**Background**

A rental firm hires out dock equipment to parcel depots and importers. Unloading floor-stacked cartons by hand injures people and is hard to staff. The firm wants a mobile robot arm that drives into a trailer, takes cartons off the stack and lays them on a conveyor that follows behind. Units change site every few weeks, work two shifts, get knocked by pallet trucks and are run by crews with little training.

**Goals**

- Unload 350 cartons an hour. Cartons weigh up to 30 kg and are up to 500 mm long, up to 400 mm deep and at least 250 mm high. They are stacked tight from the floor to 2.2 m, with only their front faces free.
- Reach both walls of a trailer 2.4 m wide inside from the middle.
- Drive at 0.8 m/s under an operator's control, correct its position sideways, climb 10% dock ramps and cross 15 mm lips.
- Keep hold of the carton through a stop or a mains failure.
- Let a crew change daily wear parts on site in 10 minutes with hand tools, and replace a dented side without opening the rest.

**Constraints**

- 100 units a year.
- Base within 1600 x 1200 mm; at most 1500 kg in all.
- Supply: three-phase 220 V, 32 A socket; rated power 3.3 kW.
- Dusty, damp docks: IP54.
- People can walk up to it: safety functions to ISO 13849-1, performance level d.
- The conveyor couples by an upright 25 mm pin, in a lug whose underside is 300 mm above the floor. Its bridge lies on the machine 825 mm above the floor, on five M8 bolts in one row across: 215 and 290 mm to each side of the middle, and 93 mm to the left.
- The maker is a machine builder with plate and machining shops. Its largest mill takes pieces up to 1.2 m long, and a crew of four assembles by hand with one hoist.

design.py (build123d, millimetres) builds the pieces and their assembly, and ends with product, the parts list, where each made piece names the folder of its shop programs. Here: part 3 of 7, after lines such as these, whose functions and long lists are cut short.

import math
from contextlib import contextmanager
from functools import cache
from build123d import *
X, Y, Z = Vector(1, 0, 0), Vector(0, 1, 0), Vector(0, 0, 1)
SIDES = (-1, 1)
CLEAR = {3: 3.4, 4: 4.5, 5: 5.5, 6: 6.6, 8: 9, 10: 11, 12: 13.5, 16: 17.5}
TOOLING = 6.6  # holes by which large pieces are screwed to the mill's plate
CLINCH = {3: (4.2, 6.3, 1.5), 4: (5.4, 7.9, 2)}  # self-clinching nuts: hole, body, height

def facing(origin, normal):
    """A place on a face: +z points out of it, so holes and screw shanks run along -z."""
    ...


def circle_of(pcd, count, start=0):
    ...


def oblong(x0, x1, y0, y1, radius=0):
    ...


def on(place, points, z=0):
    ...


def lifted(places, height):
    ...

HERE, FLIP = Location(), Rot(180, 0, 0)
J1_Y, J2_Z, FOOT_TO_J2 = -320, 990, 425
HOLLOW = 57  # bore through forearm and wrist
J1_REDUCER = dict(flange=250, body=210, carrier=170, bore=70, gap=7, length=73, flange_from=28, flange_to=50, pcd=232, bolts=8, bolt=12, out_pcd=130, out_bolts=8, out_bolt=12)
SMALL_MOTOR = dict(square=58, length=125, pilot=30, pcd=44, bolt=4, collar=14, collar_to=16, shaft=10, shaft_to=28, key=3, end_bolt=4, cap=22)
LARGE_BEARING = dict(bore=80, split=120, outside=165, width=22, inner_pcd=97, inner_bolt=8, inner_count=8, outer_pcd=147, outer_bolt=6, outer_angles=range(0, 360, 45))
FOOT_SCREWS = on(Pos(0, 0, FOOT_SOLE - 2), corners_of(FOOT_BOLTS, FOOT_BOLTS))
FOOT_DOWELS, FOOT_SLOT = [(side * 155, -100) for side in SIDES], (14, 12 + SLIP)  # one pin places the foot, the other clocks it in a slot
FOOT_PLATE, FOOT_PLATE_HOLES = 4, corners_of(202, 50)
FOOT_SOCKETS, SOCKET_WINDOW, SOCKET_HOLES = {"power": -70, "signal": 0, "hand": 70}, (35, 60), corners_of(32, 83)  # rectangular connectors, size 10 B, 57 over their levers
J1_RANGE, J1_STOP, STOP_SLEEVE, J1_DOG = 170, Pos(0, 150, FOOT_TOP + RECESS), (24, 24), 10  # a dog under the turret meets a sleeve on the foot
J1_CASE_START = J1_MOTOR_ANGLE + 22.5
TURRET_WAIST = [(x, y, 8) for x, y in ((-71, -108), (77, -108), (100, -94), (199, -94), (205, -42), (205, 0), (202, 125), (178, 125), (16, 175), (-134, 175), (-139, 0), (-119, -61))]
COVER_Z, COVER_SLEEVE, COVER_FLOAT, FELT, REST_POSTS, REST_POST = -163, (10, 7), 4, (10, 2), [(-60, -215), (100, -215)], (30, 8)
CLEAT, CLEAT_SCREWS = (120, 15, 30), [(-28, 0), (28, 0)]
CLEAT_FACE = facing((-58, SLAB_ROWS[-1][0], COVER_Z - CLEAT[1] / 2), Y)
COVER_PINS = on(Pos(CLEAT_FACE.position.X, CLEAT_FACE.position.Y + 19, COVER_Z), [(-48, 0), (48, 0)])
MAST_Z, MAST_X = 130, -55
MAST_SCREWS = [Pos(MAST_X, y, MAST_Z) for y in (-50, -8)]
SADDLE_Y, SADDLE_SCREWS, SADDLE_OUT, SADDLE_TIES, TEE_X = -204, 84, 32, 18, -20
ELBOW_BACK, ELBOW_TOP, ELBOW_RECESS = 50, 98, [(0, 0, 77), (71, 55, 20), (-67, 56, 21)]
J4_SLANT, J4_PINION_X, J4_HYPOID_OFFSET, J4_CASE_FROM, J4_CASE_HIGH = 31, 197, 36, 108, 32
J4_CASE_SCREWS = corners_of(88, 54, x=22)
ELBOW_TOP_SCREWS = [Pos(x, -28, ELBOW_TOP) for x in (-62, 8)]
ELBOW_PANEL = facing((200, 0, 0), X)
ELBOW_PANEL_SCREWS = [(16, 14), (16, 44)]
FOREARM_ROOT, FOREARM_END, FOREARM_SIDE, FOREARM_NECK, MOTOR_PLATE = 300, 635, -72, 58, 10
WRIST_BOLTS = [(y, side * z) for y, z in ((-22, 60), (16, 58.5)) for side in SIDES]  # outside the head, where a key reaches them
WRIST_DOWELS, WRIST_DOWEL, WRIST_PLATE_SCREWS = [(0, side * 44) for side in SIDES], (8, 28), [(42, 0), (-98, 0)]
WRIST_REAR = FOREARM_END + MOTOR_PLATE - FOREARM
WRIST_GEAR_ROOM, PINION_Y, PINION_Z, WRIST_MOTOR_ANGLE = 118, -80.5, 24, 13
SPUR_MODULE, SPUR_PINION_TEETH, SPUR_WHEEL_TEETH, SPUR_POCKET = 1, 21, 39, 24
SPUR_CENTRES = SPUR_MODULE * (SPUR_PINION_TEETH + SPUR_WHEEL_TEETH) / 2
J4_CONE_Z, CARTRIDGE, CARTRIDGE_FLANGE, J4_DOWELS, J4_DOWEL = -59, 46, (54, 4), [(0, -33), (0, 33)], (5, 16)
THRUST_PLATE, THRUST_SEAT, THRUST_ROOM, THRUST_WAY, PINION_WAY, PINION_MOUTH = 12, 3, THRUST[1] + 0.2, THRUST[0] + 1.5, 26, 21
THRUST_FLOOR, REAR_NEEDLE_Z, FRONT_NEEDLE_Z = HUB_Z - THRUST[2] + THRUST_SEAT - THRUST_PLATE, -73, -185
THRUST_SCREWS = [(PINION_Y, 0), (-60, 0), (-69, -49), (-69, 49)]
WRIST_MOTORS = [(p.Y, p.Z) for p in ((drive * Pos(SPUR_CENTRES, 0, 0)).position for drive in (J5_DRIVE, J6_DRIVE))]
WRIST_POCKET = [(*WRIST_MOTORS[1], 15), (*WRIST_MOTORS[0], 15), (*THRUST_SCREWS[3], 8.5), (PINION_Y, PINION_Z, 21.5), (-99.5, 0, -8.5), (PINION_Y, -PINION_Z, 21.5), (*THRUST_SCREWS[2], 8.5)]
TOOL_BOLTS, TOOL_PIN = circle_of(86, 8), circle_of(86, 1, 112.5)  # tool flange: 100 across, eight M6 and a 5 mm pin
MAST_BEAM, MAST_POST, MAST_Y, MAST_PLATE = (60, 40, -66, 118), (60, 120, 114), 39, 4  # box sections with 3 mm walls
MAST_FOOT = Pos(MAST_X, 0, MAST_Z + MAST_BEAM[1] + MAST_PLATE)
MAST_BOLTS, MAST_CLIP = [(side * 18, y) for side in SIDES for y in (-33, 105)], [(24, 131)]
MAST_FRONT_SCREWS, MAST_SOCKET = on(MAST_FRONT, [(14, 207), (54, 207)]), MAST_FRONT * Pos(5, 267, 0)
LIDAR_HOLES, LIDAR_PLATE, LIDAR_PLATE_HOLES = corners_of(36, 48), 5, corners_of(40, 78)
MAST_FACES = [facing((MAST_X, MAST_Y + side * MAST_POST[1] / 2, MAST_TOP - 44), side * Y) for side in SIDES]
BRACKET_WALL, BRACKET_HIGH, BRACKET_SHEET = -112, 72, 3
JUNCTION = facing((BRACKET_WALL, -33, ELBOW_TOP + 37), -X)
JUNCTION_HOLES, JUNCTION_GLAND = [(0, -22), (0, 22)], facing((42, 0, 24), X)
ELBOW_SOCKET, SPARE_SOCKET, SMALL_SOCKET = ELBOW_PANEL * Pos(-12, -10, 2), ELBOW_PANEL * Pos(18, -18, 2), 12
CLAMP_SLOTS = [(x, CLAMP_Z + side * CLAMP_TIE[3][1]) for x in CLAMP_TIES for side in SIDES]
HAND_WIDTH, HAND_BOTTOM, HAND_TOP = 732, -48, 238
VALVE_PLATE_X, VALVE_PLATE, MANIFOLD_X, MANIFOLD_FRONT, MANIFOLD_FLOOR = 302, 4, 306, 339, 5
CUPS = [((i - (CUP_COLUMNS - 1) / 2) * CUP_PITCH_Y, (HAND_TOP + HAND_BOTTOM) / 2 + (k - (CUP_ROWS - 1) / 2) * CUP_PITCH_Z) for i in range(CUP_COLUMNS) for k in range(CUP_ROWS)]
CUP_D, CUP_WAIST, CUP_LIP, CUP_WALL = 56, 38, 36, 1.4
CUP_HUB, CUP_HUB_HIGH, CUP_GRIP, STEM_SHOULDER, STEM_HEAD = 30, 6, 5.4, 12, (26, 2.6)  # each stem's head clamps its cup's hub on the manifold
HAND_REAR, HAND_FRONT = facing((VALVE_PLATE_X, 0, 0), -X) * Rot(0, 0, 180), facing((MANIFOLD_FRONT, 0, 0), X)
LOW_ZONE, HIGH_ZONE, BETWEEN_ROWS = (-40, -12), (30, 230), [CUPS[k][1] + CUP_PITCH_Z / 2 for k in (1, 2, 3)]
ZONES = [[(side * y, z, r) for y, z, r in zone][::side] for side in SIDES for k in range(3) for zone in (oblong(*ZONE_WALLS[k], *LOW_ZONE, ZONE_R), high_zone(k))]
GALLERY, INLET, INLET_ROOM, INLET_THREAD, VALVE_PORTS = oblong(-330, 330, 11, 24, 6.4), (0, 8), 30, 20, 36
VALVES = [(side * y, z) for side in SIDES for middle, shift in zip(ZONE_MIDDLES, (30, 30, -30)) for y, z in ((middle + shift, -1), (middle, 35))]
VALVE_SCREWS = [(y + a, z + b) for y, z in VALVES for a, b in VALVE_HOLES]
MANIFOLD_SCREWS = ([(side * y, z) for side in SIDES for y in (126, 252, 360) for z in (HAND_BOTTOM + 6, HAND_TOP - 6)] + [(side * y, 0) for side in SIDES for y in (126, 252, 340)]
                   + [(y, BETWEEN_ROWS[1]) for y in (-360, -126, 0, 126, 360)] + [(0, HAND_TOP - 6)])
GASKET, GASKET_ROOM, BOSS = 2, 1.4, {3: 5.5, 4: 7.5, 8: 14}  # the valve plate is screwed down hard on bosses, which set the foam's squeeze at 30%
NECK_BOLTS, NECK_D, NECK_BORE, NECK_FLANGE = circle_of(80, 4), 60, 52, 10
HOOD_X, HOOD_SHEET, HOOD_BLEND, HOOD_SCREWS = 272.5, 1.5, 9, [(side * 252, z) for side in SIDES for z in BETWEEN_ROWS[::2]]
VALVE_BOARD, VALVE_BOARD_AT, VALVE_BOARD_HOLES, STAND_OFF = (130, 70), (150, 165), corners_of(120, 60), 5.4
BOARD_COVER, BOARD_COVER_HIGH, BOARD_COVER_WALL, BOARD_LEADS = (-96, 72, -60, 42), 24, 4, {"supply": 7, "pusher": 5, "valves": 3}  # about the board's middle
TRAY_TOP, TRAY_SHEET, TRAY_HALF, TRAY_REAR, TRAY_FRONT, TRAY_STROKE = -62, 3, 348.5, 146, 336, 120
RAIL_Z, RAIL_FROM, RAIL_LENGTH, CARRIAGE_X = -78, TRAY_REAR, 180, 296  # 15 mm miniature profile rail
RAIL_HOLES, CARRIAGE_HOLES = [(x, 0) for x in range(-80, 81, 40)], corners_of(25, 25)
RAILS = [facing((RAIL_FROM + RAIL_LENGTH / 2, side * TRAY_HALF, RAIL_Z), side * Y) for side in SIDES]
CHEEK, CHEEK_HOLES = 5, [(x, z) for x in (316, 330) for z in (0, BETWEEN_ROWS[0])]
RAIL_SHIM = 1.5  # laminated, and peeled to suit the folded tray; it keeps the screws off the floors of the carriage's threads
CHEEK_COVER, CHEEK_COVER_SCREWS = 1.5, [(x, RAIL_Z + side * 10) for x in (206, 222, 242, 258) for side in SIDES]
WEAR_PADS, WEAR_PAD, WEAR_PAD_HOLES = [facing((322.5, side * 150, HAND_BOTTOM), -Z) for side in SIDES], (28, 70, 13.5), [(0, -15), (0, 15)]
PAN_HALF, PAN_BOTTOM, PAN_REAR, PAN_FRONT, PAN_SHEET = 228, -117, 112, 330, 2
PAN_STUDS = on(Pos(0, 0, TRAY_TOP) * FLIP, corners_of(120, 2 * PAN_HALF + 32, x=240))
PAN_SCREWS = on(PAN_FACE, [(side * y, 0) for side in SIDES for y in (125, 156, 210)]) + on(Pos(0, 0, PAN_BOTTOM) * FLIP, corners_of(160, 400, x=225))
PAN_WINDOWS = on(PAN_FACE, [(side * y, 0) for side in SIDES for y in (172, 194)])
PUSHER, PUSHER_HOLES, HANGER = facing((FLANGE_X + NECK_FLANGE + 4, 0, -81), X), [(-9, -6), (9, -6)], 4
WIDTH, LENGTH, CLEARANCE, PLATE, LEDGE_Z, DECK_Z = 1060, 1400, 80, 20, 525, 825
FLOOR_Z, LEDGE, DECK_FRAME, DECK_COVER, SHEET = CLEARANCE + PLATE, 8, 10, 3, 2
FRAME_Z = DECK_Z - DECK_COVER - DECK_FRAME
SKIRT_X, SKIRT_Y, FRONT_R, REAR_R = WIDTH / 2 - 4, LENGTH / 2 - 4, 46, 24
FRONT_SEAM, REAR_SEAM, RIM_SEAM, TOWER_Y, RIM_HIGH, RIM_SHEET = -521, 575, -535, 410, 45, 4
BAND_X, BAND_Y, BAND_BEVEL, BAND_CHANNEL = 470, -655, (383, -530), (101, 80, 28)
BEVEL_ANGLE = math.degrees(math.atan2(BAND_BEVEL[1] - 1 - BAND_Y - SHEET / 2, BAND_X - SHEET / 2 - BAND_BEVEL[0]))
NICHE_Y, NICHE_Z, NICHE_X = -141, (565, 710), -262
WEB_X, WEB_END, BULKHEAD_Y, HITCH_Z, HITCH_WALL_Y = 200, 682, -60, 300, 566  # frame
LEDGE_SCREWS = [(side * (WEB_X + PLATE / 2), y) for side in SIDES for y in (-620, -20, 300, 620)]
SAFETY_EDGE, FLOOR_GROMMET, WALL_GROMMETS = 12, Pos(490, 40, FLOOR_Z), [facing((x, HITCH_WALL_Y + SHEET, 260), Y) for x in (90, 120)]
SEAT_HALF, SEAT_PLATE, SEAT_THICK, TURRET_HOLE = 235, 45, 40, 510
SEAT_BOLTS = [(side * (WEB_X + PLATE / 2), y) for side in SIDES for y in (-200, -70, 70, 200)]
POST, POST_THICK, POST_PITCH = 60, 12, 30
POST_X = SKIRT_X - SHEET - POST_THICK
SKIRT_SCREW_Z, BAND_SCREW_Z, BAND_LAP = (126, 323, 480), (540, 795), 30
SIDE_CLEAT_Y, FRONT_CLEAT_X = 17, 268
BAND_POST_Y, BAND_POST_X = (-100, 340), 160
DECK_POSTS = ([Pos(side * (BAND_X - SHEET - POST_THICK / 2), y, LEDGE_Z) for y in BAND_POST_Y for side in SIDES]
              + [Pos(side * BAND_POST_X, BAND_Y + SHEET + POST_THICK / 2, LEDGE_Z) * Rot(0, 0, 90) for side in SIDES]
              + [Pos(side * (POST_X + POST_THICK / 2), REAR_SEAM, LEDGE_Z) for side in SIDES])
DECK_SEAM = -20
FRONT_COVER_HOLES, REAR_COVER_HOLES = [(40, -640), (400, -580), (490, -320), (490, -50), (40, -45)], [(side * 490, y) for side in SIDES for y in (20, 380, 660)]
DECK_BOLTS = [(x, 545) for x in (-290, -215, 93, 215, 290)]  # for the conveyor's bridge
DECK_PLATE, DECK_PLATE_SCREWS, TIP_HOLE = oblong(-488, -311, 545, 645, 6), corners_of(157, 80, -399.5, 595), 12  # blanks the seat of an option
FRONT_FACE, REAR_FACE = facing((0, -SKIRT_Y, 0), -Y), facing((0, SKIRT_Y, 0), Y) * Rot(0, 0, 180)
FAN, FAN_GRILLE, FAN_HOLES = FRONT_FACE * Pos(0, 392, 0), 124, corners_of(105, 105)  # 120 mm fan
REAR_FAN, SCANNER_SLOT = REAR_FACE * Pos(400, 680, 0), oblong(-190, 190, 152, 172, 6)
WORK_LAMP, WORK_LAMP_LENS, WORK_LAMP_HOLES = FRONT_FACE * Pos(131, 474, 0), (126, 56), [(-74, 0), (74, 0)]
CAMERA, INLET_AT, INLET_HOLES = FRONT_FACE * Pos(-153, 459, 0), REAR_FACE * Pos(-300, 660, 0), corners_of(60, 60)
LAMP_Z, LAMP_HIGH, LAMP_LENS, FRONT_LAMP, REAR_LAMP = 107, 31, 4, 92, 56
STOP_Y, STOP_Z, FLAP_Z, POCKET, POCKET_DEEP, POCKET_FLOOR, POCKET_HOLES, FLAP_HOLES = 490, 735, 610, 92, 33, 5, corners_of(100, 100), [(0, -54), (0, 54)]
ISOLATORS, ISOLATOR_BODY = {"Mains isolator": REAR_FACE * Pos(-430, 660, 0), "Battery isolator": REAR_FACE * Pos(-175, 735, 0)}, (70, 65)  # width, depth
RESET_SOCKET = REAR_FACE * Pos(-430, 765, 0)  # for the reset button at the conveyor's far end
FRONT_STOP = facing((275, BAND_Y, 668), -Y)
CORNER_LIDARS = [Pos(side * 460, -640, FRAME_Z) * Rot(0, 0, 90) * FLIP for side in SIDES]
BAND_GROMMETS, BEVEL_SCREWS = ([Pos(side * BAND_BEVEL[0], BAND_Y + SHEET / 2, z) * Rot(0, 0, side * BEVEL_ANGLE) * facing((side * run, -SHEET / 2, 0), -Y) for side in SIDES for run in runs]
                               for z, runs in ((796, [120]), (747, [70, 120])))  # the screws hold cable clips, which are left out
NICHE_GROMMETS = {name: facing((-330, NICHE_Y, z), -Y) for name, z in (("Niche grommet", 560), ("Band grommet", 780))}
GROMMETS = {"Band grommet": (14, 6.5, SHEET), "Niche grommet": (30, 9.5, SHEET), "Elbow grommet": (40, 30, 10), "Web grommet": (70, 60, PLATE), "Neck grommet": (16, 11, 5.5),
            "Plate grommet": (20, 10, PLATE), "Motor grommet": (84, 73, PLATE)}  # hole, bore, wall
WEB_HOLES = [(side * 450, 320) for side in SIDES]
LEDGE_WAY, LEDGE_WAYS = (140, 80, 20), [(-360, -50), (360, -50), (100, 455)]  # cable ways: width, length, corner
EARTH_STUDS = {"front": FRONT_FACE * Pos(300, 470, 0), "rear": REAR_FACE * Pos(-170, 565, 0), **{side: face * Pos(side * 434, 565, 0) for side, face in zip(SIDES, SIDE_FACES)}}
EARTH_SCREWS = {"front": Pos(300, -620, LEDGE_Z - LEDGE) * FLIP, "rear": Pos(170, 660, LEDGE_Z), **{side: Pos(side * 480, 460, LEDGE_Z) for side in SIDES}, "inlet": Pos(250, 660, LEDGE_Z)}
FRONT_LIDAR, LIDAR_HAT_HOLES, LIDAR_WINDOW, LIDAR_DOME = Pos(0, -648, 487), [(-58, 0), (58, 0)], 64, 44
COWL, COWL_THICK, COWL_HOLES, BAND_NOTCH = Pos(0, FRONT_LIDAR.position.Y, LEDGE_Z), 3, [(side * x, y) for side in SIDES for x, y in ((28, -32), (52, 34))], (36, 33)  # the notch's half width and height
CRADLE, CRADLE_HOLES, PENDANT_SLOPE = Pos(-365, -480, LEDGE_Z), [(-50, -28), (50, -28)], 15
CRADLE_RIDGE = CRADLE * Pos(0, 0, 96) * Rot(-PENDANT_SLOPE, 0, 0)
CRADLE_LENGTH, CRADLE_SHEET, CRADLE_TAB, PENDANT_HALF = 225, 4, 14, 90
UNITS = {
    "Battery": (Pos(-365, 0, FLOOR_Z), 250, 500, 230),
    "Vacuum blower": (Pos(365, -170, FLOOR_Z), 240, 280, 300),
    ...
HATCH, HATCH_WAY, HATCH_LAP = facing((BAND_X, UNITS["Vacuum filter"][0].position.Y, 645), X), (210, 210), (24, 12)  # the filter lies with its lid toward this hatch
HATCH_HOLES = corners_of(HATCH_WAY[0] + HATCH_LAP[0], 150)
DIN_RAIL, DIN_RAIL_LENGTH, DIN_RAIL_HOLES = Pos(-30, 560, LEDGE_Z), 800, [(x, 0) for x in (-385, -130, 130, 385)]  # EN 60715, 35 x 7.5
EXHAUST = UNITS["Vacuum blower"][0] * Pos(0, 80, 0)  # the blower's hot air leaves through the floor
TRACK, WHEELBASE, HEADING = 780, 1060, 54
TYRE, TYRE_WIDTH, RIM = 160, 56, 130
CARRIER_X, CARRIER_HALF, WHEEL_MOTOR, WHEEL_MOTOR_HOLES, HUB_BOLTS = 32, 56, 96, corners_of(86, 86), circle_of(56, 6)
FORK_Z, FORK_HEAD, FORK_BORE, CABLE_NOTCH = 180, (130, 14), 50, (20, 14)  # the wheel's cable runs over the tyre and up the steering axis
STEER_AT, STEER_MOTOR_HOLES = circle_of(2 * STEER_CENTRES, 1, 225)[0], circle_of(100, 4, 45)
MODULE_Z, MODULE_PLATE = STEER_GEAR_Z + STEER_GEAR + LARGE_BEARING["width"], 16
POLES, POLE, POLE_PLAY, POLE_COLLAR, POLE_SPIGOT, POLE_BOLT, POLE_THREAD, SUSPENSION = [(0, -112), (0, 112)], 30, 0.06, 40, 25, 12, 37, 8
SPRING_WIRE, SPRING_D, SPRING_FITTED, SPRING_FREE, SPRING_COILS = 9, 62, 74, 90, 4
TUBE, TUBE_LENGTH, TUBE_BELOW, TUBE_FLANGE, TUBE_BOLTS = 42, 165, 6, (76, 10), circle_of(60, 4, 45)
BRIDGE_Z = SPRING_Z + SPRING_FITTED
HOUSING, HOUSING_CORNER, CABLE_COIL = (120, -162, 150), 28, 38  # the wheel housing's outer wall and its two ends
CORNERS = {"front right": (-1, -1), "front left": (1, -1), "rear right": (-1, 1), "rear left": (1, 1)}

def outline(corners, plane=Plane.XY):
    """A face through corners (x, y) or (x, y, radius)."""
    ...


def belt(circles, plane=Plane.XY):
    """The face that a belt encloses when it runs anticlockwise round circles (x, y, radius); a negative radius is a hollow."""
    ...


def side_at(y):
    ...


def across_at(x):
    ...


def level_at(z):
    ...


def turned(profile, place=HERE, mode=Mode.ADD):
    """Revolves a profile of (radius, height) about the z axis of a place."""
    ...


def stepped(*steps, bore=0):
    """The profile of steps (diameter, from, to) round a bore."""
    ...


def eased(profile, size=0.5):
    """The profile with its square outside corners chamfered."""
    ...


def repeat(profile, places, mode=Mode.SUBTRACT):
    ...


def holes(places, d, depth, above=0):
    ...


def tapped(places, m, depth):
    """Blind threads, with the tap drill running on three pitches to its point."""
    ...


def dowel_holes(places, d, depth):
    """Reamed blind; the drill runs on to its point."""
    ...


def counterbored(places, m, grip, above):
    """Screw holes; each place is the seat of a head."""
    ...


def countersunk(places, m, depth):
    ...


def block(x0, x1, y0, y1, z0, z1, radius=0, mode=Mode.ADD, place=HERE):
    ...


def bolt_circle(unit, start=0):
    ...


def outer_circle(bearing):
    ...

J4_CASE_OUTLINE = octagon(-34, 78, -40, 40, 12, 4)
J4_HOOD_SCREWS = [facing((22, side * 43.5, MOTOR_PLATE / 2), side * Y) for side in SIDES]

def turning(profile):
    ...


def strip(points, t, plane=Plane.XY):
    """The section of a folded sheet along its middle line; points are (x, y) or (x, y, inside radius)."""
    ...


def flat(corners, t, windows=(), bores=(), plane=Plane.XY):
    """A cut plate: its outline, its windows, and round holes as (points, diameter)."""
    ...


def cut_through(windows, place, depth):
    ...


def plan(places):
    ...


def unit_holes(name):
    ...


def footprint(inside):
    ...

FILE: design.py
def make_floor_plate():
    wells = [[(a * (TRACK / 2 + x), b * (WHEELBASE / 2 + y), r) for x, y, r in oblong(-158, 117, -158, 146, 40)] for a, b in CORNERS.values()]
    screws = [point for name, unit in UNITS.items() if unit[0].position.Z == FLOOR_Z for point in plan(unit_holes(name))]
    return flat(footprint(4), PLATE, wells, [(screws, 6), (plan([EXHAUST]), 50), (plan([FLOOR_GROMMET]), GROMMETS["Plate grommet"][0])])


def make_web():
    """Runs up to the rear skirt, and so shuts the side bay off from the hitch."""
    low, high = LEDGE_Z - LEDGE - FLOOR_Z, LEDGE_Z - FLOOR_Z
    seat_from, seat_to, rear = J1_Y - SEAT_HALF, J1_Y + SEAT_HALF, SKIRT_Y - SHEET - 0.5
    edge = [(-WEB_END, 0), (rear, 0), (rear, low), (seat_to, low), (seat_to, high), (seat_from, high), (seat_from, low), (-WEB_END, low)]
    with BuildPart() as web:
        add(flat(edge, PLATE, [oblong(10, 345, 70, 360, 40), oblong(-345, -110, 70, 340, 40)], [(WEB_HOLES, GROMMETS["Web grommet"][0])]))
        tapped([facing((y, low, PLATE / 2), Y) for x, y in LEDGE_SCREWS if x > 0], 6, 15)
        tapped([facing((J1_Y + y, high, PLATE / 2), Y) for x, y in SEAT_BOLTS if x > 0], 10, 28)
    return web.part


def make_bulkhead():
    return flat(oblong(-WEB_X, WEB_X, 0, LEDGE_Z - LEDGE - FLOOR_Z), PLATE, [oblong(-140, 140, 70, 350, 40)])


def make_hitch_plate():
    """Ties the webs and takes the conveyor's pin."""
    return flat([(-WEB_X, 570), (WEB_X, 570), (WEB_X, WEB_END), (40, SKIRT_Y - 4, 20), (-40, SKIRT_Y - 4, 20), (-WEB_X, WEB_END)], PLATE, bores=[([(0, 655)], 26)])


def make_hitch_wall():
    """Shuts the electrics off from the openings for hitch and scanner."""
    ways = [(place.position.X, place.position.Z - FLOOR_Z) for place in WALL_GROMMETS]
    return flat(oblong(-WEB_X, WEB_X, 0, LEDGE_Z - LEDGE - FLOOR_Z - 0.5), SHEET, bores=[(ways, GROMMETS["Band grommet"][0])])


def make_wheel_housing():
    """With the web and the bridge plate, it keeps what the tyre throws out of the electrics."""
    inner, (outer, near, far) = WEB_X + PLATE - TRACK / 2, HOUSING
    with BuildPart() as housing:
        extrude(strip([(inner, near), (outer, near), (outer, far, HOUSING_CORNER), (inner, far)], SHEET), BRIDGE_Z - FLOOR_Z, dir=Z)
    return housing.part


BRIDGE_TOOLING = [(-60, 100), (70, 0), (60, -140)]


def make_bridge_plate():
    inner, outer = WEB_X + PLATE - TRACK / 2, POST_X - TRACK / 2
    bores = [(POLES, TUBE), ([(x + a, y + b) for x, y in POLES for a, b in TUBE_BOLTS], 8), ([STEER_AT], GROMMETS["Motor grommet"][0]), ([(0, -CABLE_COIL)], GROMMETS["Plate grommet"][0]), (BRIDGE_TOOLING, TOOLING)]
    return flat([(inner, HOUSING[1] - 3), (outer, HOUSING[1] - 3, 3), (outer, HOUSING[2] + 2, HOUSING_CORNER + SHEET), (inner, HOUSING[2] + 2)], PLATE, bores=bores)


def make_module_plate():
    edge = belt([(*POLES[0], SPRING_D / 2 + 1), (0, 0, 92), (*POLES[1], SPRING_D / 2 + 1), (-5, 5, 92), (*STEER_AT, 62)])
    motor = [(STEER_AT[0] + x, STEER_AT[1] + y) for x, y in plan(on(Rot(0, 0, 45), STEER_MOTOR_HOLES))]
    return flat(edge, MODULE_PLATE, bores=[([(0, 0)], 124), (POLES, POLE_SPIGOT), ([STEER_AT], 60.3), (motor + outer_circle(LARGE_BEARING), 6)])


def make_wheel_carrier():
    """Welded under the fork head."""
    top, (width, depth) = FORK_Z - TYRE / 2, CABLE_NOTCH
    half = [(CARRIER_HALF, -CARRIER_HALF, 14), (CARRIER_HALF, CARRIER_HALF, 14), (38, top), (width / 2, top), (width / 2, top - depth, 5)]
    return flat(half + [(-x, *rest) for x, *rest in half[::-1]], PLATE, bores=[([(0, 0)], WHEEL_MOTOR + 0.4), (WHEEL_MOTOR_HOLES, 8)])


def make_arm_seat():
    top = Pos(0, 0, SEAT_THICK)
    with BuildPart() as plate:
        block(-SEAT_HALF, SEAT_HALF, -SEAT_HALF, SEAT_HALF, 0, SEAT_PLATE, 12)
        block(-180, 180, -SEAT_HALF, SEAT_HALF, SEAT_THICK, SEAT_PLATE, mode=Mode.SUBTRACT)
        holes(on(Pos(0, 0, SEAT_PLATE), SEAT_BOLTS), CLEAR[10], SEAT_PLATE)
        holes([top], 160, SEAT_THICK)
        holes(on(top, plan(FOOT_SCREWS)), 16, SEAT_THICK)
        holes(on(top, FOOT_DOWELS), 12, SEAT_THICK)
    return plate.part


def ledge_way(x=0, y=0, more=0):
    width, length, corner = LEDGE_WAY
    return oblong(x - width / 2 - more, x + width / 2 + more, y - length / 2 - more, y + length / 2 + more, corner + more)


def make_ledge_plate():
    half = SEAT_HALF + 8
    windows = [oblong(-half, half, J1_Y - half, J1_Y + half, 10), *(ledge_way(*at) for at in LEDGE_WAYS)]
    screws = [point for name, unit in UNITS.items() if unit[0].position.Z == LEDGE_Z for point in plan(unit_holes(name))]
    bores = [(screws + plan(EARTH_SCREWS.values()), 6), (plan(on(DIN_RAIL, DIN_RAIL_HOLES) + on(CRADLE, CRADLE_HOLES)), 5), (plan(on(FRONT_LIDAR, LIDAR_HAT_HOLES + COWL_HOLES)), 4), (plan([FRONT_LIDAR]), LIDAR_WINDOW)]
    with BuildPart() as ledge:
        add(flat(footprint(6.5), LEDGE, windows, bores))
        countersunk(on(Pos(0, 0, LEDGE), LEDGE_SCREWS), 6, LEDGE)
    return ledge.part


def post(height, screws):
    with BuildPart() as bar:
        block(-POST_THICK / 2, POST_THICK / 2, -POST / 2, POST / 2, 0, height)
        holes([facing((POST_THICK / 2, side * POST_PITCH / 2, z), X) for side in SIDES for z in screws], 5, POST_THICK)
    return bar.part


def make_skirt_post():
    return post(LEDGE_Z - LEDGE - FLOOR_Z, [z - FLOOR_Z for z in SKIRT_SCREW_Z])


def make_panel_cleat():
    return post(40, [SKIRT_SCREW_Z[0] - FLOOR_Z])

def make_deck_post():
    with BuildPart() as bar:
        add(post(FRAME_Z - LEDGE_Z, [z - LEDGE_Z for z in BAND_SCREW_Z]))
        tapped([Pos(0, 0, FRAME_Z - LEDGE_Z)], 6, 14)
    return bar.part


def make_deck_frame():
    """It lies over the whole of the niche's wall, and has holes that clear the tips of the deck plate's screws."""
    top, half = Pos(0, 0, DECK_FRAME), TURRET_HOLE / 2 + 2
    screws = [(side * x, y) for side in SIDES for x, y in FRONT_COVER_HOLES] + REAR_COVER_HOLES
    with BuildPart() as frame:
        add(flat(footprint(4 + RIM_SHEET), DECK_FRAME, [oblong(-half, half, J1_Y - half, J1_Y + half, 50), oblong(-430, 430, 20, 500, 50)], [(screws, 5), (DECK_BOLTS, 8), (DECK_PLATE_SCREWS, TIP_HOLE)]))
        countersunk(on(top, plan(DECK_POSTS[:6])), 6, DECK_FRAME)
        countersunk(on(top, [point for lidar in CORNER_LIDARS for point in plan(on(lidar, LIDAR_HOLES))]), 3, DECK_FRAME)
        tapped([Pos(0, 0, -FRAME_Z) * place * Pos(0, 0, -RIM_SHEET) for place in RIM_SCREWS], 5, 10)
    return frame.part


def wrap(t, corner, front, seam):
    """The middle line of a sheet round one end of the base, from seam to seam."""
    x, y = SKIRT_X - t / 2, front * (SKIRT_Y - t / 2)
    return [(-x, seam), (-x, y, corner - t), (x, y, corner - t), (x, seam)]


def make_deck_rim():
    with BuildPart() as rim:
        extrude(strip(wrap(RIM_SHEET, FRONT_R, -1, RIM_SEAM - 0.5), RIM_SHEET, level_at(DECK_Z - RIM_HIGH)), RIM_HIGH, dir=Z)
    return rim.part


def make_side_rim():
    """Screwed on, since the side band behind it comes out only when it is off."""
    screws = [tuple(place.position)[1:] for place in RIM_SCREWS[::2]]
    return flat(oblong(RIM_SEAM + 0.5, TOWER_Y - 0.5, DECK_Z - RIM_HIGH, DECK_Z), RIM_SHEET, bores=[(screws, CLEAR[5])])


def make_front_deck_cover():
    _, (x, y, r), *_ = footprint(4 + RIM_SHEET + 0.5)
    with BuildPart() as cover:
        add(flat([(0.5, y), (x, y, r), (x, DECK_SEAM - 0.5), (0.5, DECK_SEAM - 0.5)], DECK_COVER, bores=[(FRONT_COVER_HOLES, CLEAR[5])]))
        holes([Pos(0, J1_Y, DECK_COVER)], TURRET_HOLE, DECK_COVER)
    return cover.part


def make_rear_deck_cover():
    x, corner = footprint(4 + RIM_SHEET + 0.5)[2][0], footprint(4 + SHEET + 0.5)[2]
    half = [(x, DECK_SEAM + 0.5), (x, TOWER_Y), (corner[0], TOWER_Y), corner]
    return flat(half + [(-x, *rest) for x, *rest in half[::-1]], DECK_COVER, bores=[(REAR_COVER_HOLES, CLEAR[5]), (DECK_BOLTS, CLEAR[8]), (DECK_PLATE_SCREWS, 4)])


def make_deck_plate():
    return flat(DECK_PLATE, DECK_COVER, bores=[(DECK_PLATE_SCREWS, CLEAR[4])])


def side_screws(y, heights, x=SKIRT_X, sides=SIDES):
    return [facing((side * x, y, z), side * X) for side in sides for z in heights]


FRONT_SKIRT_SCREWS = side_screws(FRONT_SEAM - POST_PITCH / 2, SKIRT_SCREW_Z) + on(FRONT_FACE, [(side * (FRONT_CLEAT_X + POST_PITCH / 2), SKIRT_SCREW_Z[0]) for side in SIDES])
RIM_SCREWS = [place for y in range(-510, 391, 225) for place in side_screws(y, [FRAME_Z + DECK_FRAME / 2])]  # into the edge of the deck frame
REAR_SKIRT_SCREWS = side_screws(REAR_SEAM + POST_PITCH / 2, SKIRT_SCREW_Z + BAND_SCREW_Z)
SIDE_PANEL_HOLES = ([(FRONT_SEAM + POST_PITCH / 2, z) for z in SKIRT_SCREW_Z] + [(REAR_SEAM - POST_PITCH / 2, z) for z in SKIRT_SCREW_Z + BAND_SCREW_Z]
                    + [(SIDE_CLEAT_Y + side * POST_PITCH / 2, SKIRT_SCREW_Z[0]) for side in SIDES])
FRONT_BAND_SCREWS = [facing((side * (BAND_POST_X + POST_PITCH / 2), BAND_Y, z), -Y) for side in SIDES for z in BAND_SCREW_Z]
NICHE_SCREWS = [facing((-BAND_X + 2 * SHEET + POST_THICK, BAND_POST_Y[0] - POST_PITCH / 2, z), X) for z in BAND_SCREW_Z]


def band_screws(side):
    return [place for y in BAND_POST_Y for place in side_screws(y + POST_PITCH / 2, BAND_SCREW_Z, BAND_X, [side])]


def lap_screws(side, inside=0):
    """Where a side band laps over the front band."""
    return side_screws(BAND_BEVEL[1] + BAND_LAP / 2, (545, 735), BAND_X - inside, [side])


def fan_grille(place):
    chord = lambda z: math.sqrt((FAN_GRILLE / 2) ** 2 - z * z)
    cut_through([oblong(*sorted((side * 3, side * chord(z))), z - 1.6, z + 1.6) for z in (6.6 * k for k in range(-9, 10)) for side in SIDES], place, SHEET)
    holes(on(place, FAN_HOLES), 4, SHEET)


def lamp_slots(front, reach):
    """The light's way out, behind the two lenses of one end."""
    for side in SIDES:
        block(*sorted((side * (WIDTH / 2 - reach + 8), side * WIDTH / 2)), *sorted((front * (LENGTH / 2 - reach + 8), front * LENGTH / 2)), LAMP_Z + 9, LAMP_Z + LAMP_HIGH - 9, mode=Mode.SUBTRACT)


def make_front_skirt():
    with BuildPart() as skirt:
        extrude(strip(wrap(SHEET, FRONT_R, -1, FRONT_SEAM - 0.5), SHEET, level_at(FLOOR_Z + 1)), LEDGE_Z - FLOOR_Z - 1, dir=Z)
        fan_grille(FAN)
        cut_through([oblong(-WORK_LAMP_LENS[0] / 2, WORK_LAMP_LENS[0] / 2, -WORK_LAMP_LENS[1] / 2, WORK_LAMP_LENS[1] / 2, 5)], WORK_LAMP, SHEET)
        holes([CAMERA], 50.5, SHEET)
        holes(on(WORK_LAMP, WORK_LAMP_HOLES), 4, SHEET)
        holes([EARTH_STUDS["front"]], 6, SHEET)
        holes(FRONT_SKIRT_SCREWS, CLEAR[5], SHEET)
        lamp_slots(-1, FRONT_LAMP)
    return skirt.part


def make_rear_skirt():
    vents = [oblong(x - 45, x + 45, z - 2.5, z + 2.5) for x in (-50, 50, 150, 250) for z in range(600, 761, 16)]
    with BuildPart() as skirt:
        extrude(strip(wrap(SHEET, REAR_R, 1, REAR_SEAM + 0.5), SHEET, level_at(FLOOR_Z + 1)), DECK_Z - FLOOR_Z - 1, dir=Z)
        cut_through(vents + [oblong(-70, 70, HITCH_Z - 30, HITCH_Z + 90, 12), SCANNER_SLOT], REAR_FACE, SHEET)
        fan_grille(REAR_FAN)
        holes([INLET_AT], 64, SHEET)
        holes(on(INLET_AT, INLET_HOLES), CLINCH[4][0], SHEET)
        for place in ISOLATORS.values():
            cut_through([pocket_window()], place, SHEET)
            holes(on(place, POCKET_HOLES), CLINCH[3][0], SHEET)
        holes([RESET_SOCKET], SMALL_SOCKET + 0.5, SHEET)
        holes([EARTH_STUDS["rear"]], 6, SHEET)
        holes(REAR_SKIRT_SCREWS, CLEAR[5], SHEET)
        lamp_slots(1, REAR_LAMP)
    return skirt.part


def pocket_window(x=0, y=0):
    half = POCKET / 2 + 0.4
    return oblong(x - half, x + half, y - half, y + half, 10)


def make_side_panel():
    edge = [(FRONT_SEAM + 0.5, FLOOR_Z + 1), (REAR_SEAM - 0.5, FLOOR_Z + 1), (REAR_SEAM - 0.5, DECK_Z), (TOWER_Y + SHEET + 0.5, DECK_Z), (TOWER_Y + SHEET + 0.5, LEDGE_Z), (FRONT_SEAM + 0.5, LEDGE_Z)]
    vents = [oblong(y - 33, y + 33, z - 1.6, z + 1.6) for y in (226, 307) for z in (374 + 6.6 * k for k in range(22))]
    windows = vents + [pocket_window(STOP_Y, STOP_Z), oblong(STOP_Y - 30, STOP_Y + 30, FLAP_Z - 45, FLAP_Z + 45, 6)]
    bores = [(SIDE_PANEL_HOLES, CLEAR[5]), ([(STOP_Y + x, STOP_Z + z) for x, z in POCKET_HOLES], CLINCH[3][0]), ([(STOP_Y + x, FLAP_Z + z) for x, z in FLAP_HOLES], CLINCH[4][0]),
             ([tuple(EARTH_STUDS[1].position)[1:]], 6)]
    return flat(edge, SHEET, windows, bores)


BAND_FROM, BAND_HIGH = LEDGE_Z + 0.5, FRAME_Z - LEDGE_Z - 1


def make_front_band():
    mouth, floor, deep = BAND_CHANNEL
    x, y = BAND_X - 1.5 * SHEET, BAND_Y + SHEET / 2
    corner = y + (x - BAND_BEVEL[0]) * math.tan(math.radians(BEVEL_ANGLE))
    half = [(floor, y + deep), (mouth, y), (BAND_BEVEL[0], y), (x, corner), (x, BAND_BEVEL[1] + BAND_LAP)]
    opening = Pos(-x, corner, 0) * Rot(0, 0, -BEVEL_ANGLE)
    with BuildPart() as band:
        extrude(strip([(-x, y) for x, y in half[::-1]] + half, SHEET, level_at(BAND_FROM)), BAND_HIGH, dir=Z)
        block(-BAND_NOTCH[0], BAND_NOTCH[0], y, y + 2 * deep, LEDGE_Z, LEDGE_Z + BAND_NOTCH[1], mode=Mode.SUBTRACT)
        block(-40, 38, -5, 40, *NICHE_Z, mode=Mode.SUBTRACT, place=opening)
        cut_through([pocket_window()], FRONT_STOP, SHEET)
        holes(on(FRONT_STOP, POCKET_HOLES), CLINCH[3][0], SHEET)
        holes([place for side in SIDES for place in lap_screws(side, SHEET)], CLINCH[4][0], SHEET)
        holes(FRONT_BAND_SCREWS, CLEAR[5], SHEET)
        holes(BEVEL_SCREWS, CLEAR[4], SHEET)
        holes(BAND_GROMMETS, GROMMETS["Band grommet"][0], SHEET)
    return band.part


def side_band(side):
    x, y = side * (BAND_X - SHEET / 2), TOWER_Y + SHEET / 2
    with BuildPart() as band:
        extrude(strip([(x, BAND_BEVEL[1] + 0.5), (x, y), (side * SKIRT_X, y)], SHEET, level_at(BAND_FROM)), BAND_HIGH, dir=Z)
        holes(band_screws(side), CLEAR[5], SHEET)
        holes(lap_screws(side), CLEAR[4], SHEET)
    return band.part


def hatch_outline(lap=(0, 0), radius=12):
    x, y = (size / 2 + more for size, more in zip(HATCH_WAY, lap))
    return oblong(-x, x, -y, y, radius)


def make_left_band():
    with BuildPart() as band:
        add(side_band(1))
        cut_through([hatch_outline()], HATCH, SHEET)
        holes(on(HATCH, HATCH_HOLES), CLINCH[4][0], SHEET)
    return band.part


def make_filter_hatch():
    return flat(hatch_outline(HATCH_LAP, 8), SHEET, bores=[(HATCH_HOLES, CLEAR[4])])


def make_right_band():
    with BuildPart() as band:
        add(side_band(-1))
        block(-BAND_X - 1, -BAND_X + 5, BAND_BEVEL[1] - 1, NICHE_Y, *NICHE_Z, mode=Mode.SUBTRACT)
    return band.part


def make_niche():
    x, y = -BAND_X + 1.5 * SHEET + POST_THICK, NICHE_Y + SHEET / 2
    with BuildPart() as niche:
        extrude(strip([(x, BAND_POST_Y[0]), (x, y), (NICHE_X, y), (NICHE_X, BAND_Y + SHEET + 0.5)], SHEET, level_at(BAND_FROM)), BAND_HIGH, dir=Z)
        holes(NICHE_SCREWS, CLEAR[5], SHEET)
        for name, place in NICHE_GROMMETS.items():
            holes([place], GROMMETS[name][0], SHEET)
    return niche.part


def make_cradle():
    """The pendant lies against its lip, between its tab and the niche's wall, and lifts over the tab."""
    t, slope, ridge = CRADLE_SHEET, math.radians(PENDANT_SLOPE), CRADLE_RIDGE.position.Z - LEDGE_Z
    low, tab = (CRADLE_LENGTH * math.cos(slope), ridge - CRADLE_LENGTH * math.sin(slope)), -PENDANT_HALF - 1.5 * t
    incline = CRADLE.inverse() * CRADLE_RIDGE
    with BuildPart() as cradle:
        extrude(strip([(-42, t / 2), (0, t / 2), (0, ridge), low, (low[0] + 26 * math.sin(slope), low[1] + 26 * math.cos(slope))], t, across_at(-75)), 150, dir=X)
        extrude(incline * strip([(tab, CRADLE_TAB + t / 2), (tab, 0), (0, 0)], t, side_at(160)), 50, dir=Plane(incline).y_dir)
        holes(on(Pos(0, 0, t), CRADLE_HOLES), CLEAR[5], t)
    return cradle.part


def make_lidar_hat():
    top = LEDGE_Z - LEDGE - FRONT_LIDAR.position.Z
    half = [(40, -SHEET / 2), (40, top - SHEET / 2), (70, top - SHEET / 2)]
    with BuildPart() as hat:
        extrude(strip([(-x, z) for x, z in half[::-1]] + half, SHEET, side_at(-33)), 66, dir=Y)
        holes(on(Rot(0, 0, 90), LIDAR_HOLES), CLEAR[3], SHEET)
        holes(on(Pos(0, 0, top), LIDAR_HAT_HOLES), CLEAR[4], SHEET)
    return hat.part


def make_lidar_cowl():
    """Its tongue covers the ledge's window round the front lidar, and its hood shuts the band's notch from behind."""
    (half, high), band = BAND_NOTCH, BAND_Y + SHEET + BAND_CHANNEL[2] - COWL.position.Y
    with BuildPart() as cowl:
        block(0.3 - half, half - 0.3, -40, band + 8, 0, COWL_THICK, 4)
        block(-60, 60, band, band + 20, 0, COWL_THICK, 3)
        block(-half - 8, half + 8, band, band + 15, 0, high + 8)
        block(-half, half, band, band + 11, COWL_THICK, high, mode=Mode.SUBTRACT)
        turned(stepped((LIDAR_DOME + 12, FRONT_LIDAR.position.Z + LIDAR_BASE + GASKET_ROOM - LEDGE_Z, 0)))
        holes([Pos(0, 0, COWL_THICK)], LIDAR_DOME + 0.6, COWL_THICK + GASKET)
        holes(on(Pos(0, 0, COWL_THICK), COWL_HOLES), CLEAR[4], COWL_THICK)
    return cowl.part


def make_lidar_gasket():
    """Closed-cell EPDM, squeezed between the lidar and its cowl."""
    return turning(stepped((LIDAR_DOME + 10, 0, GASKET), bore=LIDAR_DOME))


def corner_strip(reach, radius, t, high):
    """Lies round a corner at the origin, its inside on the -x and -y faces."""
    with BuildPart() as piece:
        extrude(strip([(-t / 2, reach), (-t / 2, -t / 2, radius), (reach, -t / 2)], t), high, dir=Z)
    return piece.part


def make_front_lens():
    return corner_strip(FRONT_LAMP - LAMP_LENS, FRONT_R, LAMP_LENS, LAMP_HIGH)


def make_rear_lens():
    return corner_strip(REAR_LAMP - LAMP_LENS, REAR_R, LAMP_LENS, LAMP_HIGH)


def make_stop_pocket():
    half = POCKET / 2
    with BuildPart() as pocket:
        block(-half - 9, half + 9, -half - 9, half + 9, 0, 2.5, 8)
        block(-half, half, -half, half, -POCKET_DEEP - POCKET_FLOOR, 0, 10)
        block(3 - half, half - 3, 3 - half, half - 3, -POCKET_DEEP, 3, 7, Mode.SUBTRACT)
        holes([Pos(0, 0, -POCKET_DEEP)], 22.5, POCKET_FLOOR)  # IEC 60947-5-1, 22 mm operators
        holes(on(Pos(0, 0, 2.5), POCKET_HOLES), CLEAR[3], 2.5)
    return pocket.part


# ================================================================ plates and brackets on the arm
def make_connector_plate():
    half, high = (size / 2 for size in SOCKET_WINDOW)
    windows, screws = [oblong(x - half, x + half, -high, high, 3) for x in FOOT_SOCKETS.values()], [(x + a, b) for x in FOOT_SOCKETS.values() for a, b in SOCKET_HOLES]
    return flat(oblong(-109, 109, -48, 48, 5), FOOT_PLATE, windows, [(FOOT_PLATE_HOLES, CLEAR[5]), (screws, 4)])


J1_CASE_BOLTS = bolt_circle(J1_REDUCER, J1_CASE_START)
DOG_BOLTS = J1_CASE_BOLTS[4:6]


def make_j1_dog():
    """Lies under two screws of the J1 reducer's case."""
    half = J1_STOP.position.Y * math.sin(math.radians(180 - J1_RANGE)) - STOP_SLEEVE[0] / 2
    at = lambda radius, angle, corner=0: (*circle_of(2 * radius, 1, angle)[0], corner)
    first, last = (math.degrees(math.atan2(y, x)) for x, y in DOG_BOLTS)
    with BuildPart() as dog:
        add(flat([at(90, first - 7), at(131, first - 7, 5), (133, -half - 16, 6), (135, -half, 3), (160, -half, 3), (160, half, 3), (133, half, 3), at(133, last + 7, 5), at(90, last + 7)], J1_DOG, bores=[(DOG_BOLTS, CLEAR[12])]))
        holes([Pos(0, 0, J1_DOG)], J1_REDUCER["body"] + 2, J1_DOG)
    return dog.part


def make_stop_sleeve():
    return turning(eased(stepped((STOP_SLEEVE[0], 0, STOP_SLEEVE[1]), bore=12.2)))


def make_cover_cleat():
    """Carries the two sleeves by which the turret takes its cover round."""
    half, high, deep = CLEAT[0] / 2, CLEAT[1] / 2, CLEAT[2]
    with BuildPart() as cleat:
        block(-half, half, -high, high, 0, deep)
        holes(on(Pos(0, 0, deep), CLEAT_SCREWS), CLEAR[6], deep)
        holes([CLEAT_FACE.inverse() * pin for pin in COVER_PINS], 6, CLEAT[1])
    return cleat.part


def make_turret_cover():
    """Shuts the deck's hole. It lies on the deck with a felt ring, and floats on two sleeves, so that a load on it doesn't reach the turret."""
    return flat(Face(Wire.make_circle(TURRET_HOLE / 2 + 15)), DECK_COVER, [TURRET_WAIST], [(plan(COVER_PINS), COVER_SLEEVE[0] + 0.3), (REST_POSTS, 5)])


def make_cable_rest():
    """Carries the loop of the harness."""
    with BuildPart() as rest:
        add(flat(oblong(-90, 165, -255, -200, 12), DECK_COVER))
        countersunk(on(Pos(0, 0, DECK_COVER), REST_POSTS), 5, DECK_COVER)
    return rest.part


def motor_seat(place):
    holes([place * Pos(0, 0, MOTOR_PLATE)], SMALL_MOTOR["pilot"], MOTOR_PLATE)
    counterbored([p * FLIP for p in on(place, bolt_circle(SMALL_MOTOR), 4.5)], SMALL_MOTOR["bolt"], MOTOR_PLATE - 4.5, 4.5)


WRIST_MOTOR_SEATS = [facing((WRIST_REAR, y, z), -X) for y, z in WRIST_MOTORS]
WRIST_PLATE_EDGE = [(0, -16, 56), (0, 16, 56), (-66, 57, 14), (-87, 27, 20), (-87, -27, 20), (-66, -57, 14)]


def make_wrist_motor_plate():
    face = facing((WRIST_REAR, 0, 0), X)
    with BuildPart() as plate:
        extrude(belt(WRIST_PLATE_EDGE, across_at(WRIST_REAR)), MOTOR_PLATE, dir=-X)
        holes([face], HOLLOW, MOTOR_PLATE)
        holes(on(face, WRIST_BOLTS), CLEAR[10], MOTOR_PLATE)
        holes(on(face, WRIST_DOWELS), WRIST_DOWEL[0], MOTOR_PLATE)
        countersunk([p * FLIP for p in on(face, WRIST_PLATE_SCREWS, -MOTOR_PLATE)], 5, MOTOR_PLATE)
        for place in WRIST_MOTOR_SEATS:
            motor_seat(place)
    return plate.part


THRUST_FACE = facing((WRIST_REAR - THRUST_FLOOR - THRUST_PLATE, 0, 0), -X)


def make_thrust_plate():
    """Lies between the two thrust bearings of the J5 and of the J6 pinion, which push on it with 9 kN at the most."""
    pinions = on(THRUST_FACE, [(PINION_Y, side * PINION_Z) for side in SIDES])
    with BuildPart() as plate:
        extrude(belt([(y, z, r - 0.5) for y, z, r in WRIST_POCKET], across_at(THRUST_FACE.position.X)), THRUST_PLATE, dir=X)
        repeat(stepped((THRUST_WAY, -THRUST_PLATE, -THRUST_SEAT), (THRUST_ROOM, -THRUST_SEAT, 0)), pinions)
        holes(on(THRUST_FACE, THRUST_SCREWS), CLEAR[6], THRUST_PLATE)
    return plate.part


def make_j4_motor_plate():
    with BuildPart() as plate:
        extrude(outline(J4_CASE_OUTLINE), MOTOR_PLATE)
        motor_seat(Pos(SPUR_CENTRES, 0, 0))
        holes(on(Pos(0, 0, MOTOR_PLATE), J4_CASE_SCREWS), CLEAR[6], MOTOR_PLATE)
        holes(on(Pos(0, 0, MOTOR_PLATE), J4_DOWELS), J4_DOWEL[0], MOTOR_PLATE)
        tapped(lifted(J4_HOOD_SCREWS, -3.5), 4, 9)
    return plate.part


def make_j4_gear_case():
    with BuildPart() as case:
        extrude(outline(J4_CASE_OUTLINE), -J4_CASE_HIGH)
        extrude(belt([(0, 0, CARTRIDGE / 2 + 1), (SPUR_CENTRES, 0, 15)]), SPUR_POCKET, dir=-Z, mode=Mode.SUBTRACT)
        holes([HERE], CARTRIDGE, J4_CASE_HIGH)
        holes([Pos(0, 0, -J4_CASE_HIGH) * FLIP], CARTRIDGE_FLANGE[0] + 0.5, CARTRIDGE_FLANGE[1])
        dowel_holes(on(HERE, J4_DOWELS), J4_DOWEL[0], J4_DOWEL[1] / 2)
        holes(on(HERE, J4_CASE_SCREWS), CLEAR[6], J4_CASE_HIGH)
    return case.part


def make_elbow_bracket():
    t = BRACKET_SHEET
    x, low, high = BRACKET_WALL + t / 2, ELBOW_TOP + t / 2, ELBOW_TOP + BRACKET_HIGH
    with BuildPart() as bracket:
        extrude(strip([(22, low), (x, low), (x, high), (-74, high)], t, side_at(-45)), 114, dir=Y)
        holes(lifted(ELBOW_TOP_SCREWS, t), CLEAR[8], t)
        holes(on(JUNCTION, JUNCTION_HOLES), CLEAR[4], t)
    return bracket.part


def make_elbow_panel():
    x = ELBOW_PANEL.position.X + SHEET / 2
    with BuildPart() as panel:
        extrude(strip([(242, -39), (x, -39), (x, 56)], SHEET, side_at(-32)), 60, dir=Y)
        holes(on(ELBOW_PANEL, ELBOW_PANEL_SCREWS, SHEET), CLEAR[4], SHEET)
        holes([ELBOW_SOCKET], 22.5, SHEET)
        holes([SPARE_SOCKET], SMALL_SOCKET + 0.5, SHEET)
    return panel.part


def make_cable_clamp():
    """The black cable is tied to it where it enters the elbow."""
    x, y = ELBOW_PANEL.position.X + 1.5 * SHEET, 5
    with BuildPart() as clamp:
        extrude(strip([(x, 26), (x, y), (270, y)], SHEET, level_at(8)), 76, dir=Z)
        cut_through([[(222, 0), (275, 0), (275, 42), (250, 31), (222, 31, 4)], oblong(195, 216, 56, 90), *(oblong(a - 5, a + 5, b - 2.5, b + 2.5) for a, b in CLAMP_SLOTS)], facing((0, -5, 0), -Y), 40)
        holes(on(ELBOW_PANEL, ELBOW_PANEL_SCREWS, 2 * SHEET), CLEAR[4], SHEET)
    return clamp.part


SADDLE_PLATE, TIE_PLACES = 4, [[(middle + side * SADDLE_TIES, SADDLE_OUT) for side in SIDES] for middle in (TEE_X, 0)]  # on the upper and on the lower saddle


def make_saddle():
    slots = [oblong(x - 5, x + 5, y + side * 15 - 2.5, y + side * 15 + 2.5) for ties in TIE_PLACES for x, y in ties for side in SIDES]
    return flat([(-55, -14, 6), (55, -14, 6), (55, 14, 6), (32, 56, 6), (-55, 56, 6)], SADDLE_PLATE, slots, [(circle_of(SADDLE_SCREWS, 2), CLEAR[8])])


def box_section(width, height, length, plane):
    extrude(outline(oblong(-width / 2, width / 2, -height / 2, height / 2, 5), plane), length, dir=plane.z_dir)
    extrude(outline(oblong(3 - width / 2, width / 2 - 3, 3 - height / 2, height / 2 - 3, 2), plane), length, dir=plane.z_dir, mode=Mode.SUBTRACT)


def make_mast_beam():
    width, height, start, end = MAST_BEAM
    with BuildPart() as beam:
        box_section(width, height, end - start, Plane((MAST_X, end, MAST_Z + height / 2), x_dir=X, z_dir=-Y))
        holes(lifted(MAST_SCREWS, 3), CLEAR[8], 3)
        holes(lifted(MAST_SCREWS, height), 16, 3)
        holes(on(MAST_FOOT, MAST_BOLTS, -MAST_PLATE), 5, 3)
    return beam.part


def make_mast_plate():
    return flat(oblong(-34, 34, -80, 142, 4), MAST_PLATE, bores=[(MAST_BOLTS, CLEAR[5]), (MAST_CLIP, 5)])


def make_mast_post():
    with BuildPart() as mast:
        box_section(*MAST_POST, Plane((MAST_X, MAST_Y, MAST_FOOT.position.Z)))
        holes([p for face in MAST_FACES for p in on(face, LIDAR_PLATE_HOLES)], 3, 3)
        holes(MAST_FRONT_SCREWS, 4, 3)
        holes([MAST_SOCKET], SMALL_SOCKET + 0.5, 3)
    return mast.part


def make_lidar_plate():
    with BuildPart() as plate:
        add(flat(oblong(-30, 30, -45, 45, 4), LIDAR_PLATE, bores=[(LIDAR_PLATE_HOLES, CLEAR[3])]))
        countersunk([p * FLIP for p in on(HERE, LIDAR_HOLES)], 3, LIDAR_PLATE)
    return plate.part


# ================================================================ hand
HAND_EDGE = oblong(-HAND_WIDTH / 2, HAND_WIDTH / 2, HAND_BOTTOM, HAND_TOP, 4)
CHEEK_SCREWS = [facing((x, side * HAND_WIDTH / 2, z), side * Y) for side in SIDES for x, z in CHEEK_HOLES]


PLATE_SCREWS = {3: VALVE_SCREWS, 4: MANIFOLD_SCREWS + HOOD_SCREWS, 8: NECK_BOLTS}  # all run into the manifold's walls, none into a zone


def make_manifold():
    rear, deep = facing((MANIFOLD_X, 0, 0), -X) * Rot(0, 0, 180), MANIFOLD_FRONT - MANIFOLD_X - MANIFOLD_FLOOR
    with BuildPart() as manifold:
        extrude(outline(HAND_EDGE, across_at(MANIFOLD_X + GASKET_ROOM)), MANIFOLD_FRONT - MANIFOLD_X - GASKET_ROOM, dir=X)
        cut_through(ZONES + [GALLERY], rear, deep)
        holes(on(rear, [INLET]), INLET_ROOM, deep)
        holes(on(HAND_FRONT, CUPS), 10, MANIFOLD_FLOOR)  # M10 x 1
        for (m, points), depth in zip(PLATE_SCREWS.items(), (10, 10, 19)):
            repeat(stepped((BOSS[m], -GASKET_ROOM, 0)), on(rear, points), Mode.ADD)
            tapped(on(rear, points), m, depth)
        tapped(CHEEK_SCREWS, 5, 13)
        tapped([p for pad in WEAR_PADS for p in on(pad, WEAR_PAD_HOLES)], 3, 5)
    return manifold.part


def make_gasket():
    """Closed-cell EPDM."""
    notch = oblong(-5, 5, HAND_BOTTOM - 1, NECK_BOLTS[3][1])
    return flat(HAND_EDGE, GASKET, ZONES + [GALLERY, notch], [([INLET], INLET_ROOM), *((points, BOSS[m] + 0.5) for m, points in PLATE_SCREWS.items())])


def make_valve_plate():
    ports = [(y, z + side * VALVE_PORTS / 2) for y, z in VALVES for side in SIDES]
    stand_offs = plan(on(Pos(*VALVE_BOARD_AT), VALVE_BOARD_HOLES))
    return flat(HAND_EDGE, VALVE_PLATE, bores=[(ports, 12), (stand_offs, STAND_OFF), ([INLET], INLET_THREAD + 0.5), *((points, CLEAR[m]) for m, points in PLATE_SCREWS.items())])

def make_hood():
    t, x, rim = HOOD_SHEET, HOOD_X + HOOD_SHEET / 2, VALVE_PLATE_X - 0.5
    y, low, high, corner, blend = HAND_WIDTH / 2 - t / 2, HAND_BOTTOM + t / 2, HAND_TOP - t / 2, 3 * t, HOOD_BLEND + 2 * t
    back = facing((HOOD_X, 0, 0), -X) * Rot(0, 0, 180)
    with BuildPart() as hood:
        extrude(strip([(rim, -y), (x, -y), (x, y), (rim, y)], t, level_at(HAND_BOTTOM + blend)), HAND_TOP - HAND_BOTTOM - 2 * blend, dir=Z)
        flank = [(HOOD_X + 2 * t + 1, low, HOOD_BLEND), (rim, low), (rim, high), (HOOD_X + 2 * t + 1, high, HOOD_BLEND)]
        for side in SIDES:
            extrude(outline(flank, side_at(side * HAND_WIDTH / 2)), t, dir=-side * Y)
        extrude(strip([(rim, low), (x, low, HOOD_BLEND), (x, high, HOOD_BLEND), (rim, high)], t, side_at(corner - HAND_WIDTH / 2)), HAND_WIDTH - 2 * corner, dir=Y)
        cut_through([[(-52, -60), (52, -60), (52, 52, 50), (-52, 52, 50)]], back, 40)
        cut_through([oblong(HOOD_X + 10, rim - 4, z - 2.5, z + 2.5) for z in range(-25, 216, 12)], facing((0, -HAND_WIDTH / 2, 0), -Y), HAND_WIDTH + 1)
        holes(on(back, HOOD_SCREWS), CLEAR[4], t)
    return hood.part


def make_cup():
    big, waist, start = CUP_D / 2 - CUP_WALL / 2, CUP_WAIST / 2, (CUP_GRIP - CUP_HUB_HIGH) / 2
    folds = [(CUP_HUB / 2 - 1, 4.5), (big + 2, 11, 0.8), (waist, 16, 0.8), (big + 2, 21, 0.8), (waist - 6, 27.5, 0.8), (big, CUP_LIP - 0.6)]
    with BuildPart() as cup:
        revolve(strip(folds, CUP_WALL, Plane.XZ), Axis.Z)
        turned(stepped((CUP_HUB, start, start + CUP_HUB_HIGH), bore=STEM_SHOULDER))
    return cup.part


def make_cheek():
    x, z, top = MANIFOLD_FRONT - 1, RAIL_Z, BETWEEN_ROWS[0] + 9
    edge = [(200, z - 18, 4), (x, z - 18, 4), (x, top, 4), (MANIFOLD_X + 1, top, 4), (MANIFOLD_X + 1, z + 22, 6), (200, z + 22, 4)]
    return flat(edge, CHEEK, [oblong(210, 254, z - 4.5, z + 4.5, 4)], [(CHEEK_HOLES, CLEAR[5]), ([(CARRIAGE_X + a, z + b) for a, b in CARRIAGE_HOLES], CLEAR[3]), (CHEEK_COVER_SCREWS, 3)])


def make_cheek_cover():
    """Shuts the slot through which the rail is greased."""
    return flat(oblong(201, 263, RAIL_Z - 15, RAIL_Z + 15, 3), CHEEK_COVER, bores=[(CHEEK_COVER_SCREWS, CLEAR[3])])


def make_rail_shim():
    return flat(oblong(-20, 20, -16, 16, 2), RAIL_SHIM, bores=[(CARRIAGE_HOLES, CLEAR[3])])


def make_wear_pad():
    """Keeps the tray from springing up against the cups."""
    length, width, high = WEAR_PAD
    with BuildPart() as pad:
        block(-length / 2, length / 2, -width / 2, width / 2, 0, high, 3)
        counterbored(on(Pos(0, 0, 5.5), WEAR_PAD_HOLES), 3, 5.5, high)
    return pad.part


def make_tray():
    t, low = TRAY_SHEET, RAIL_Z - 12
    y, z, x = TRAY_HALF - t / 2, TRAY_TOP - t / 2, TRAY_FRONT - t / 2
    with BuildPart() as tray:
        extrude(strip([(-y, low), (-y, z), (y, z), (y, low)], t, across_at(TRAY_REAR)), TRAY_FRONT - 11 - TRAY_REAR, dir=X)
        extrude(strip([(TRAY_REAR, z), (x, z, 5), (x, low)], t, side_at(9 - TRAY_HALF)), 2 * TRAY_HALF - 18, dir=Y)
        holes([p for rail in RAILS for p in on(rail, RAIL_HOLES)], CLEAR[4], t)
        holes(lifted(PAN_STUDS, t), 4, t)
        holes([facing((TRAY_FRONT, 0, PUSHER.position.Z), X)], CLEAR[6], t)
    return tray.part


def make_pan():
    t, top = PAN_SHEET, TRAY_TOP - TRAY_SHEET - PAN_SHEET / 2
    y, z, x = PAN_HALF - t / 2, PAN_BOTTOM + t / 2, PAN_FRONT - t / 2
    half = [(y, z), (y, top), (PAN_HALF + 26, top)]
    with BuildPart() as pan:
        extrude(strip([(-a, b) for a, b in half[::-1]] + half, t, across_at(PAN_REAR)), PAN_FRONT - 7 - PAN_REAR, dir=X)
        extrude(strip([(PAN_REAR, z), (x, z), (x, RAIL_Z - 13)], t, side_at(6 - PAN_HALF)), 2 * PAN_HALF - 12, dir=Y)
        holes(lifted(PAN_STUDS, TRAY_SHEET + t), CLEAR[4], t)
        holes(PAN_SCREWS, CLINCH[3][0], t)
        holes(PAN_WINDOWS, 8, t)
    return pan.part


def make_hanger():
    z = PUSHER.position.Z
    with BuildPart() as hanger:
        add(flat([(-18, z - 16, 4), (18, z - 16, 4), (42, -42, 6), (42, -21, 3), (-42, -21, 3), (-42, -42, 6)], HANGER, bores=[(TOOL_BOLTS[5:], CLEAR[6]), ([(a, z + b) for a, b in PUSHER_HOLES], CLEAR[4])]))
        holes([Pos(0, 0, HANGER)], NECK_D + 10, HANGER)
    return hanger.part


def make_valve_board():
    return flat(oblong(-VALVE_BOARD[0] / 2, VALVE_BOARD[0] / 2, -VALVE_BOARD[1] / 2, VALVE_BOARD[1] / 2), 1.6, bores=[(VALVE_BOARD_HOLES, 3.2)])


def cover_rim(inside, radius=8):
    x0, x1, y0, y1 = BOARD_COVER
    return oblong(x0 + inside, x1 - inside, y0 + inside, y1 - inside, radius - inside)
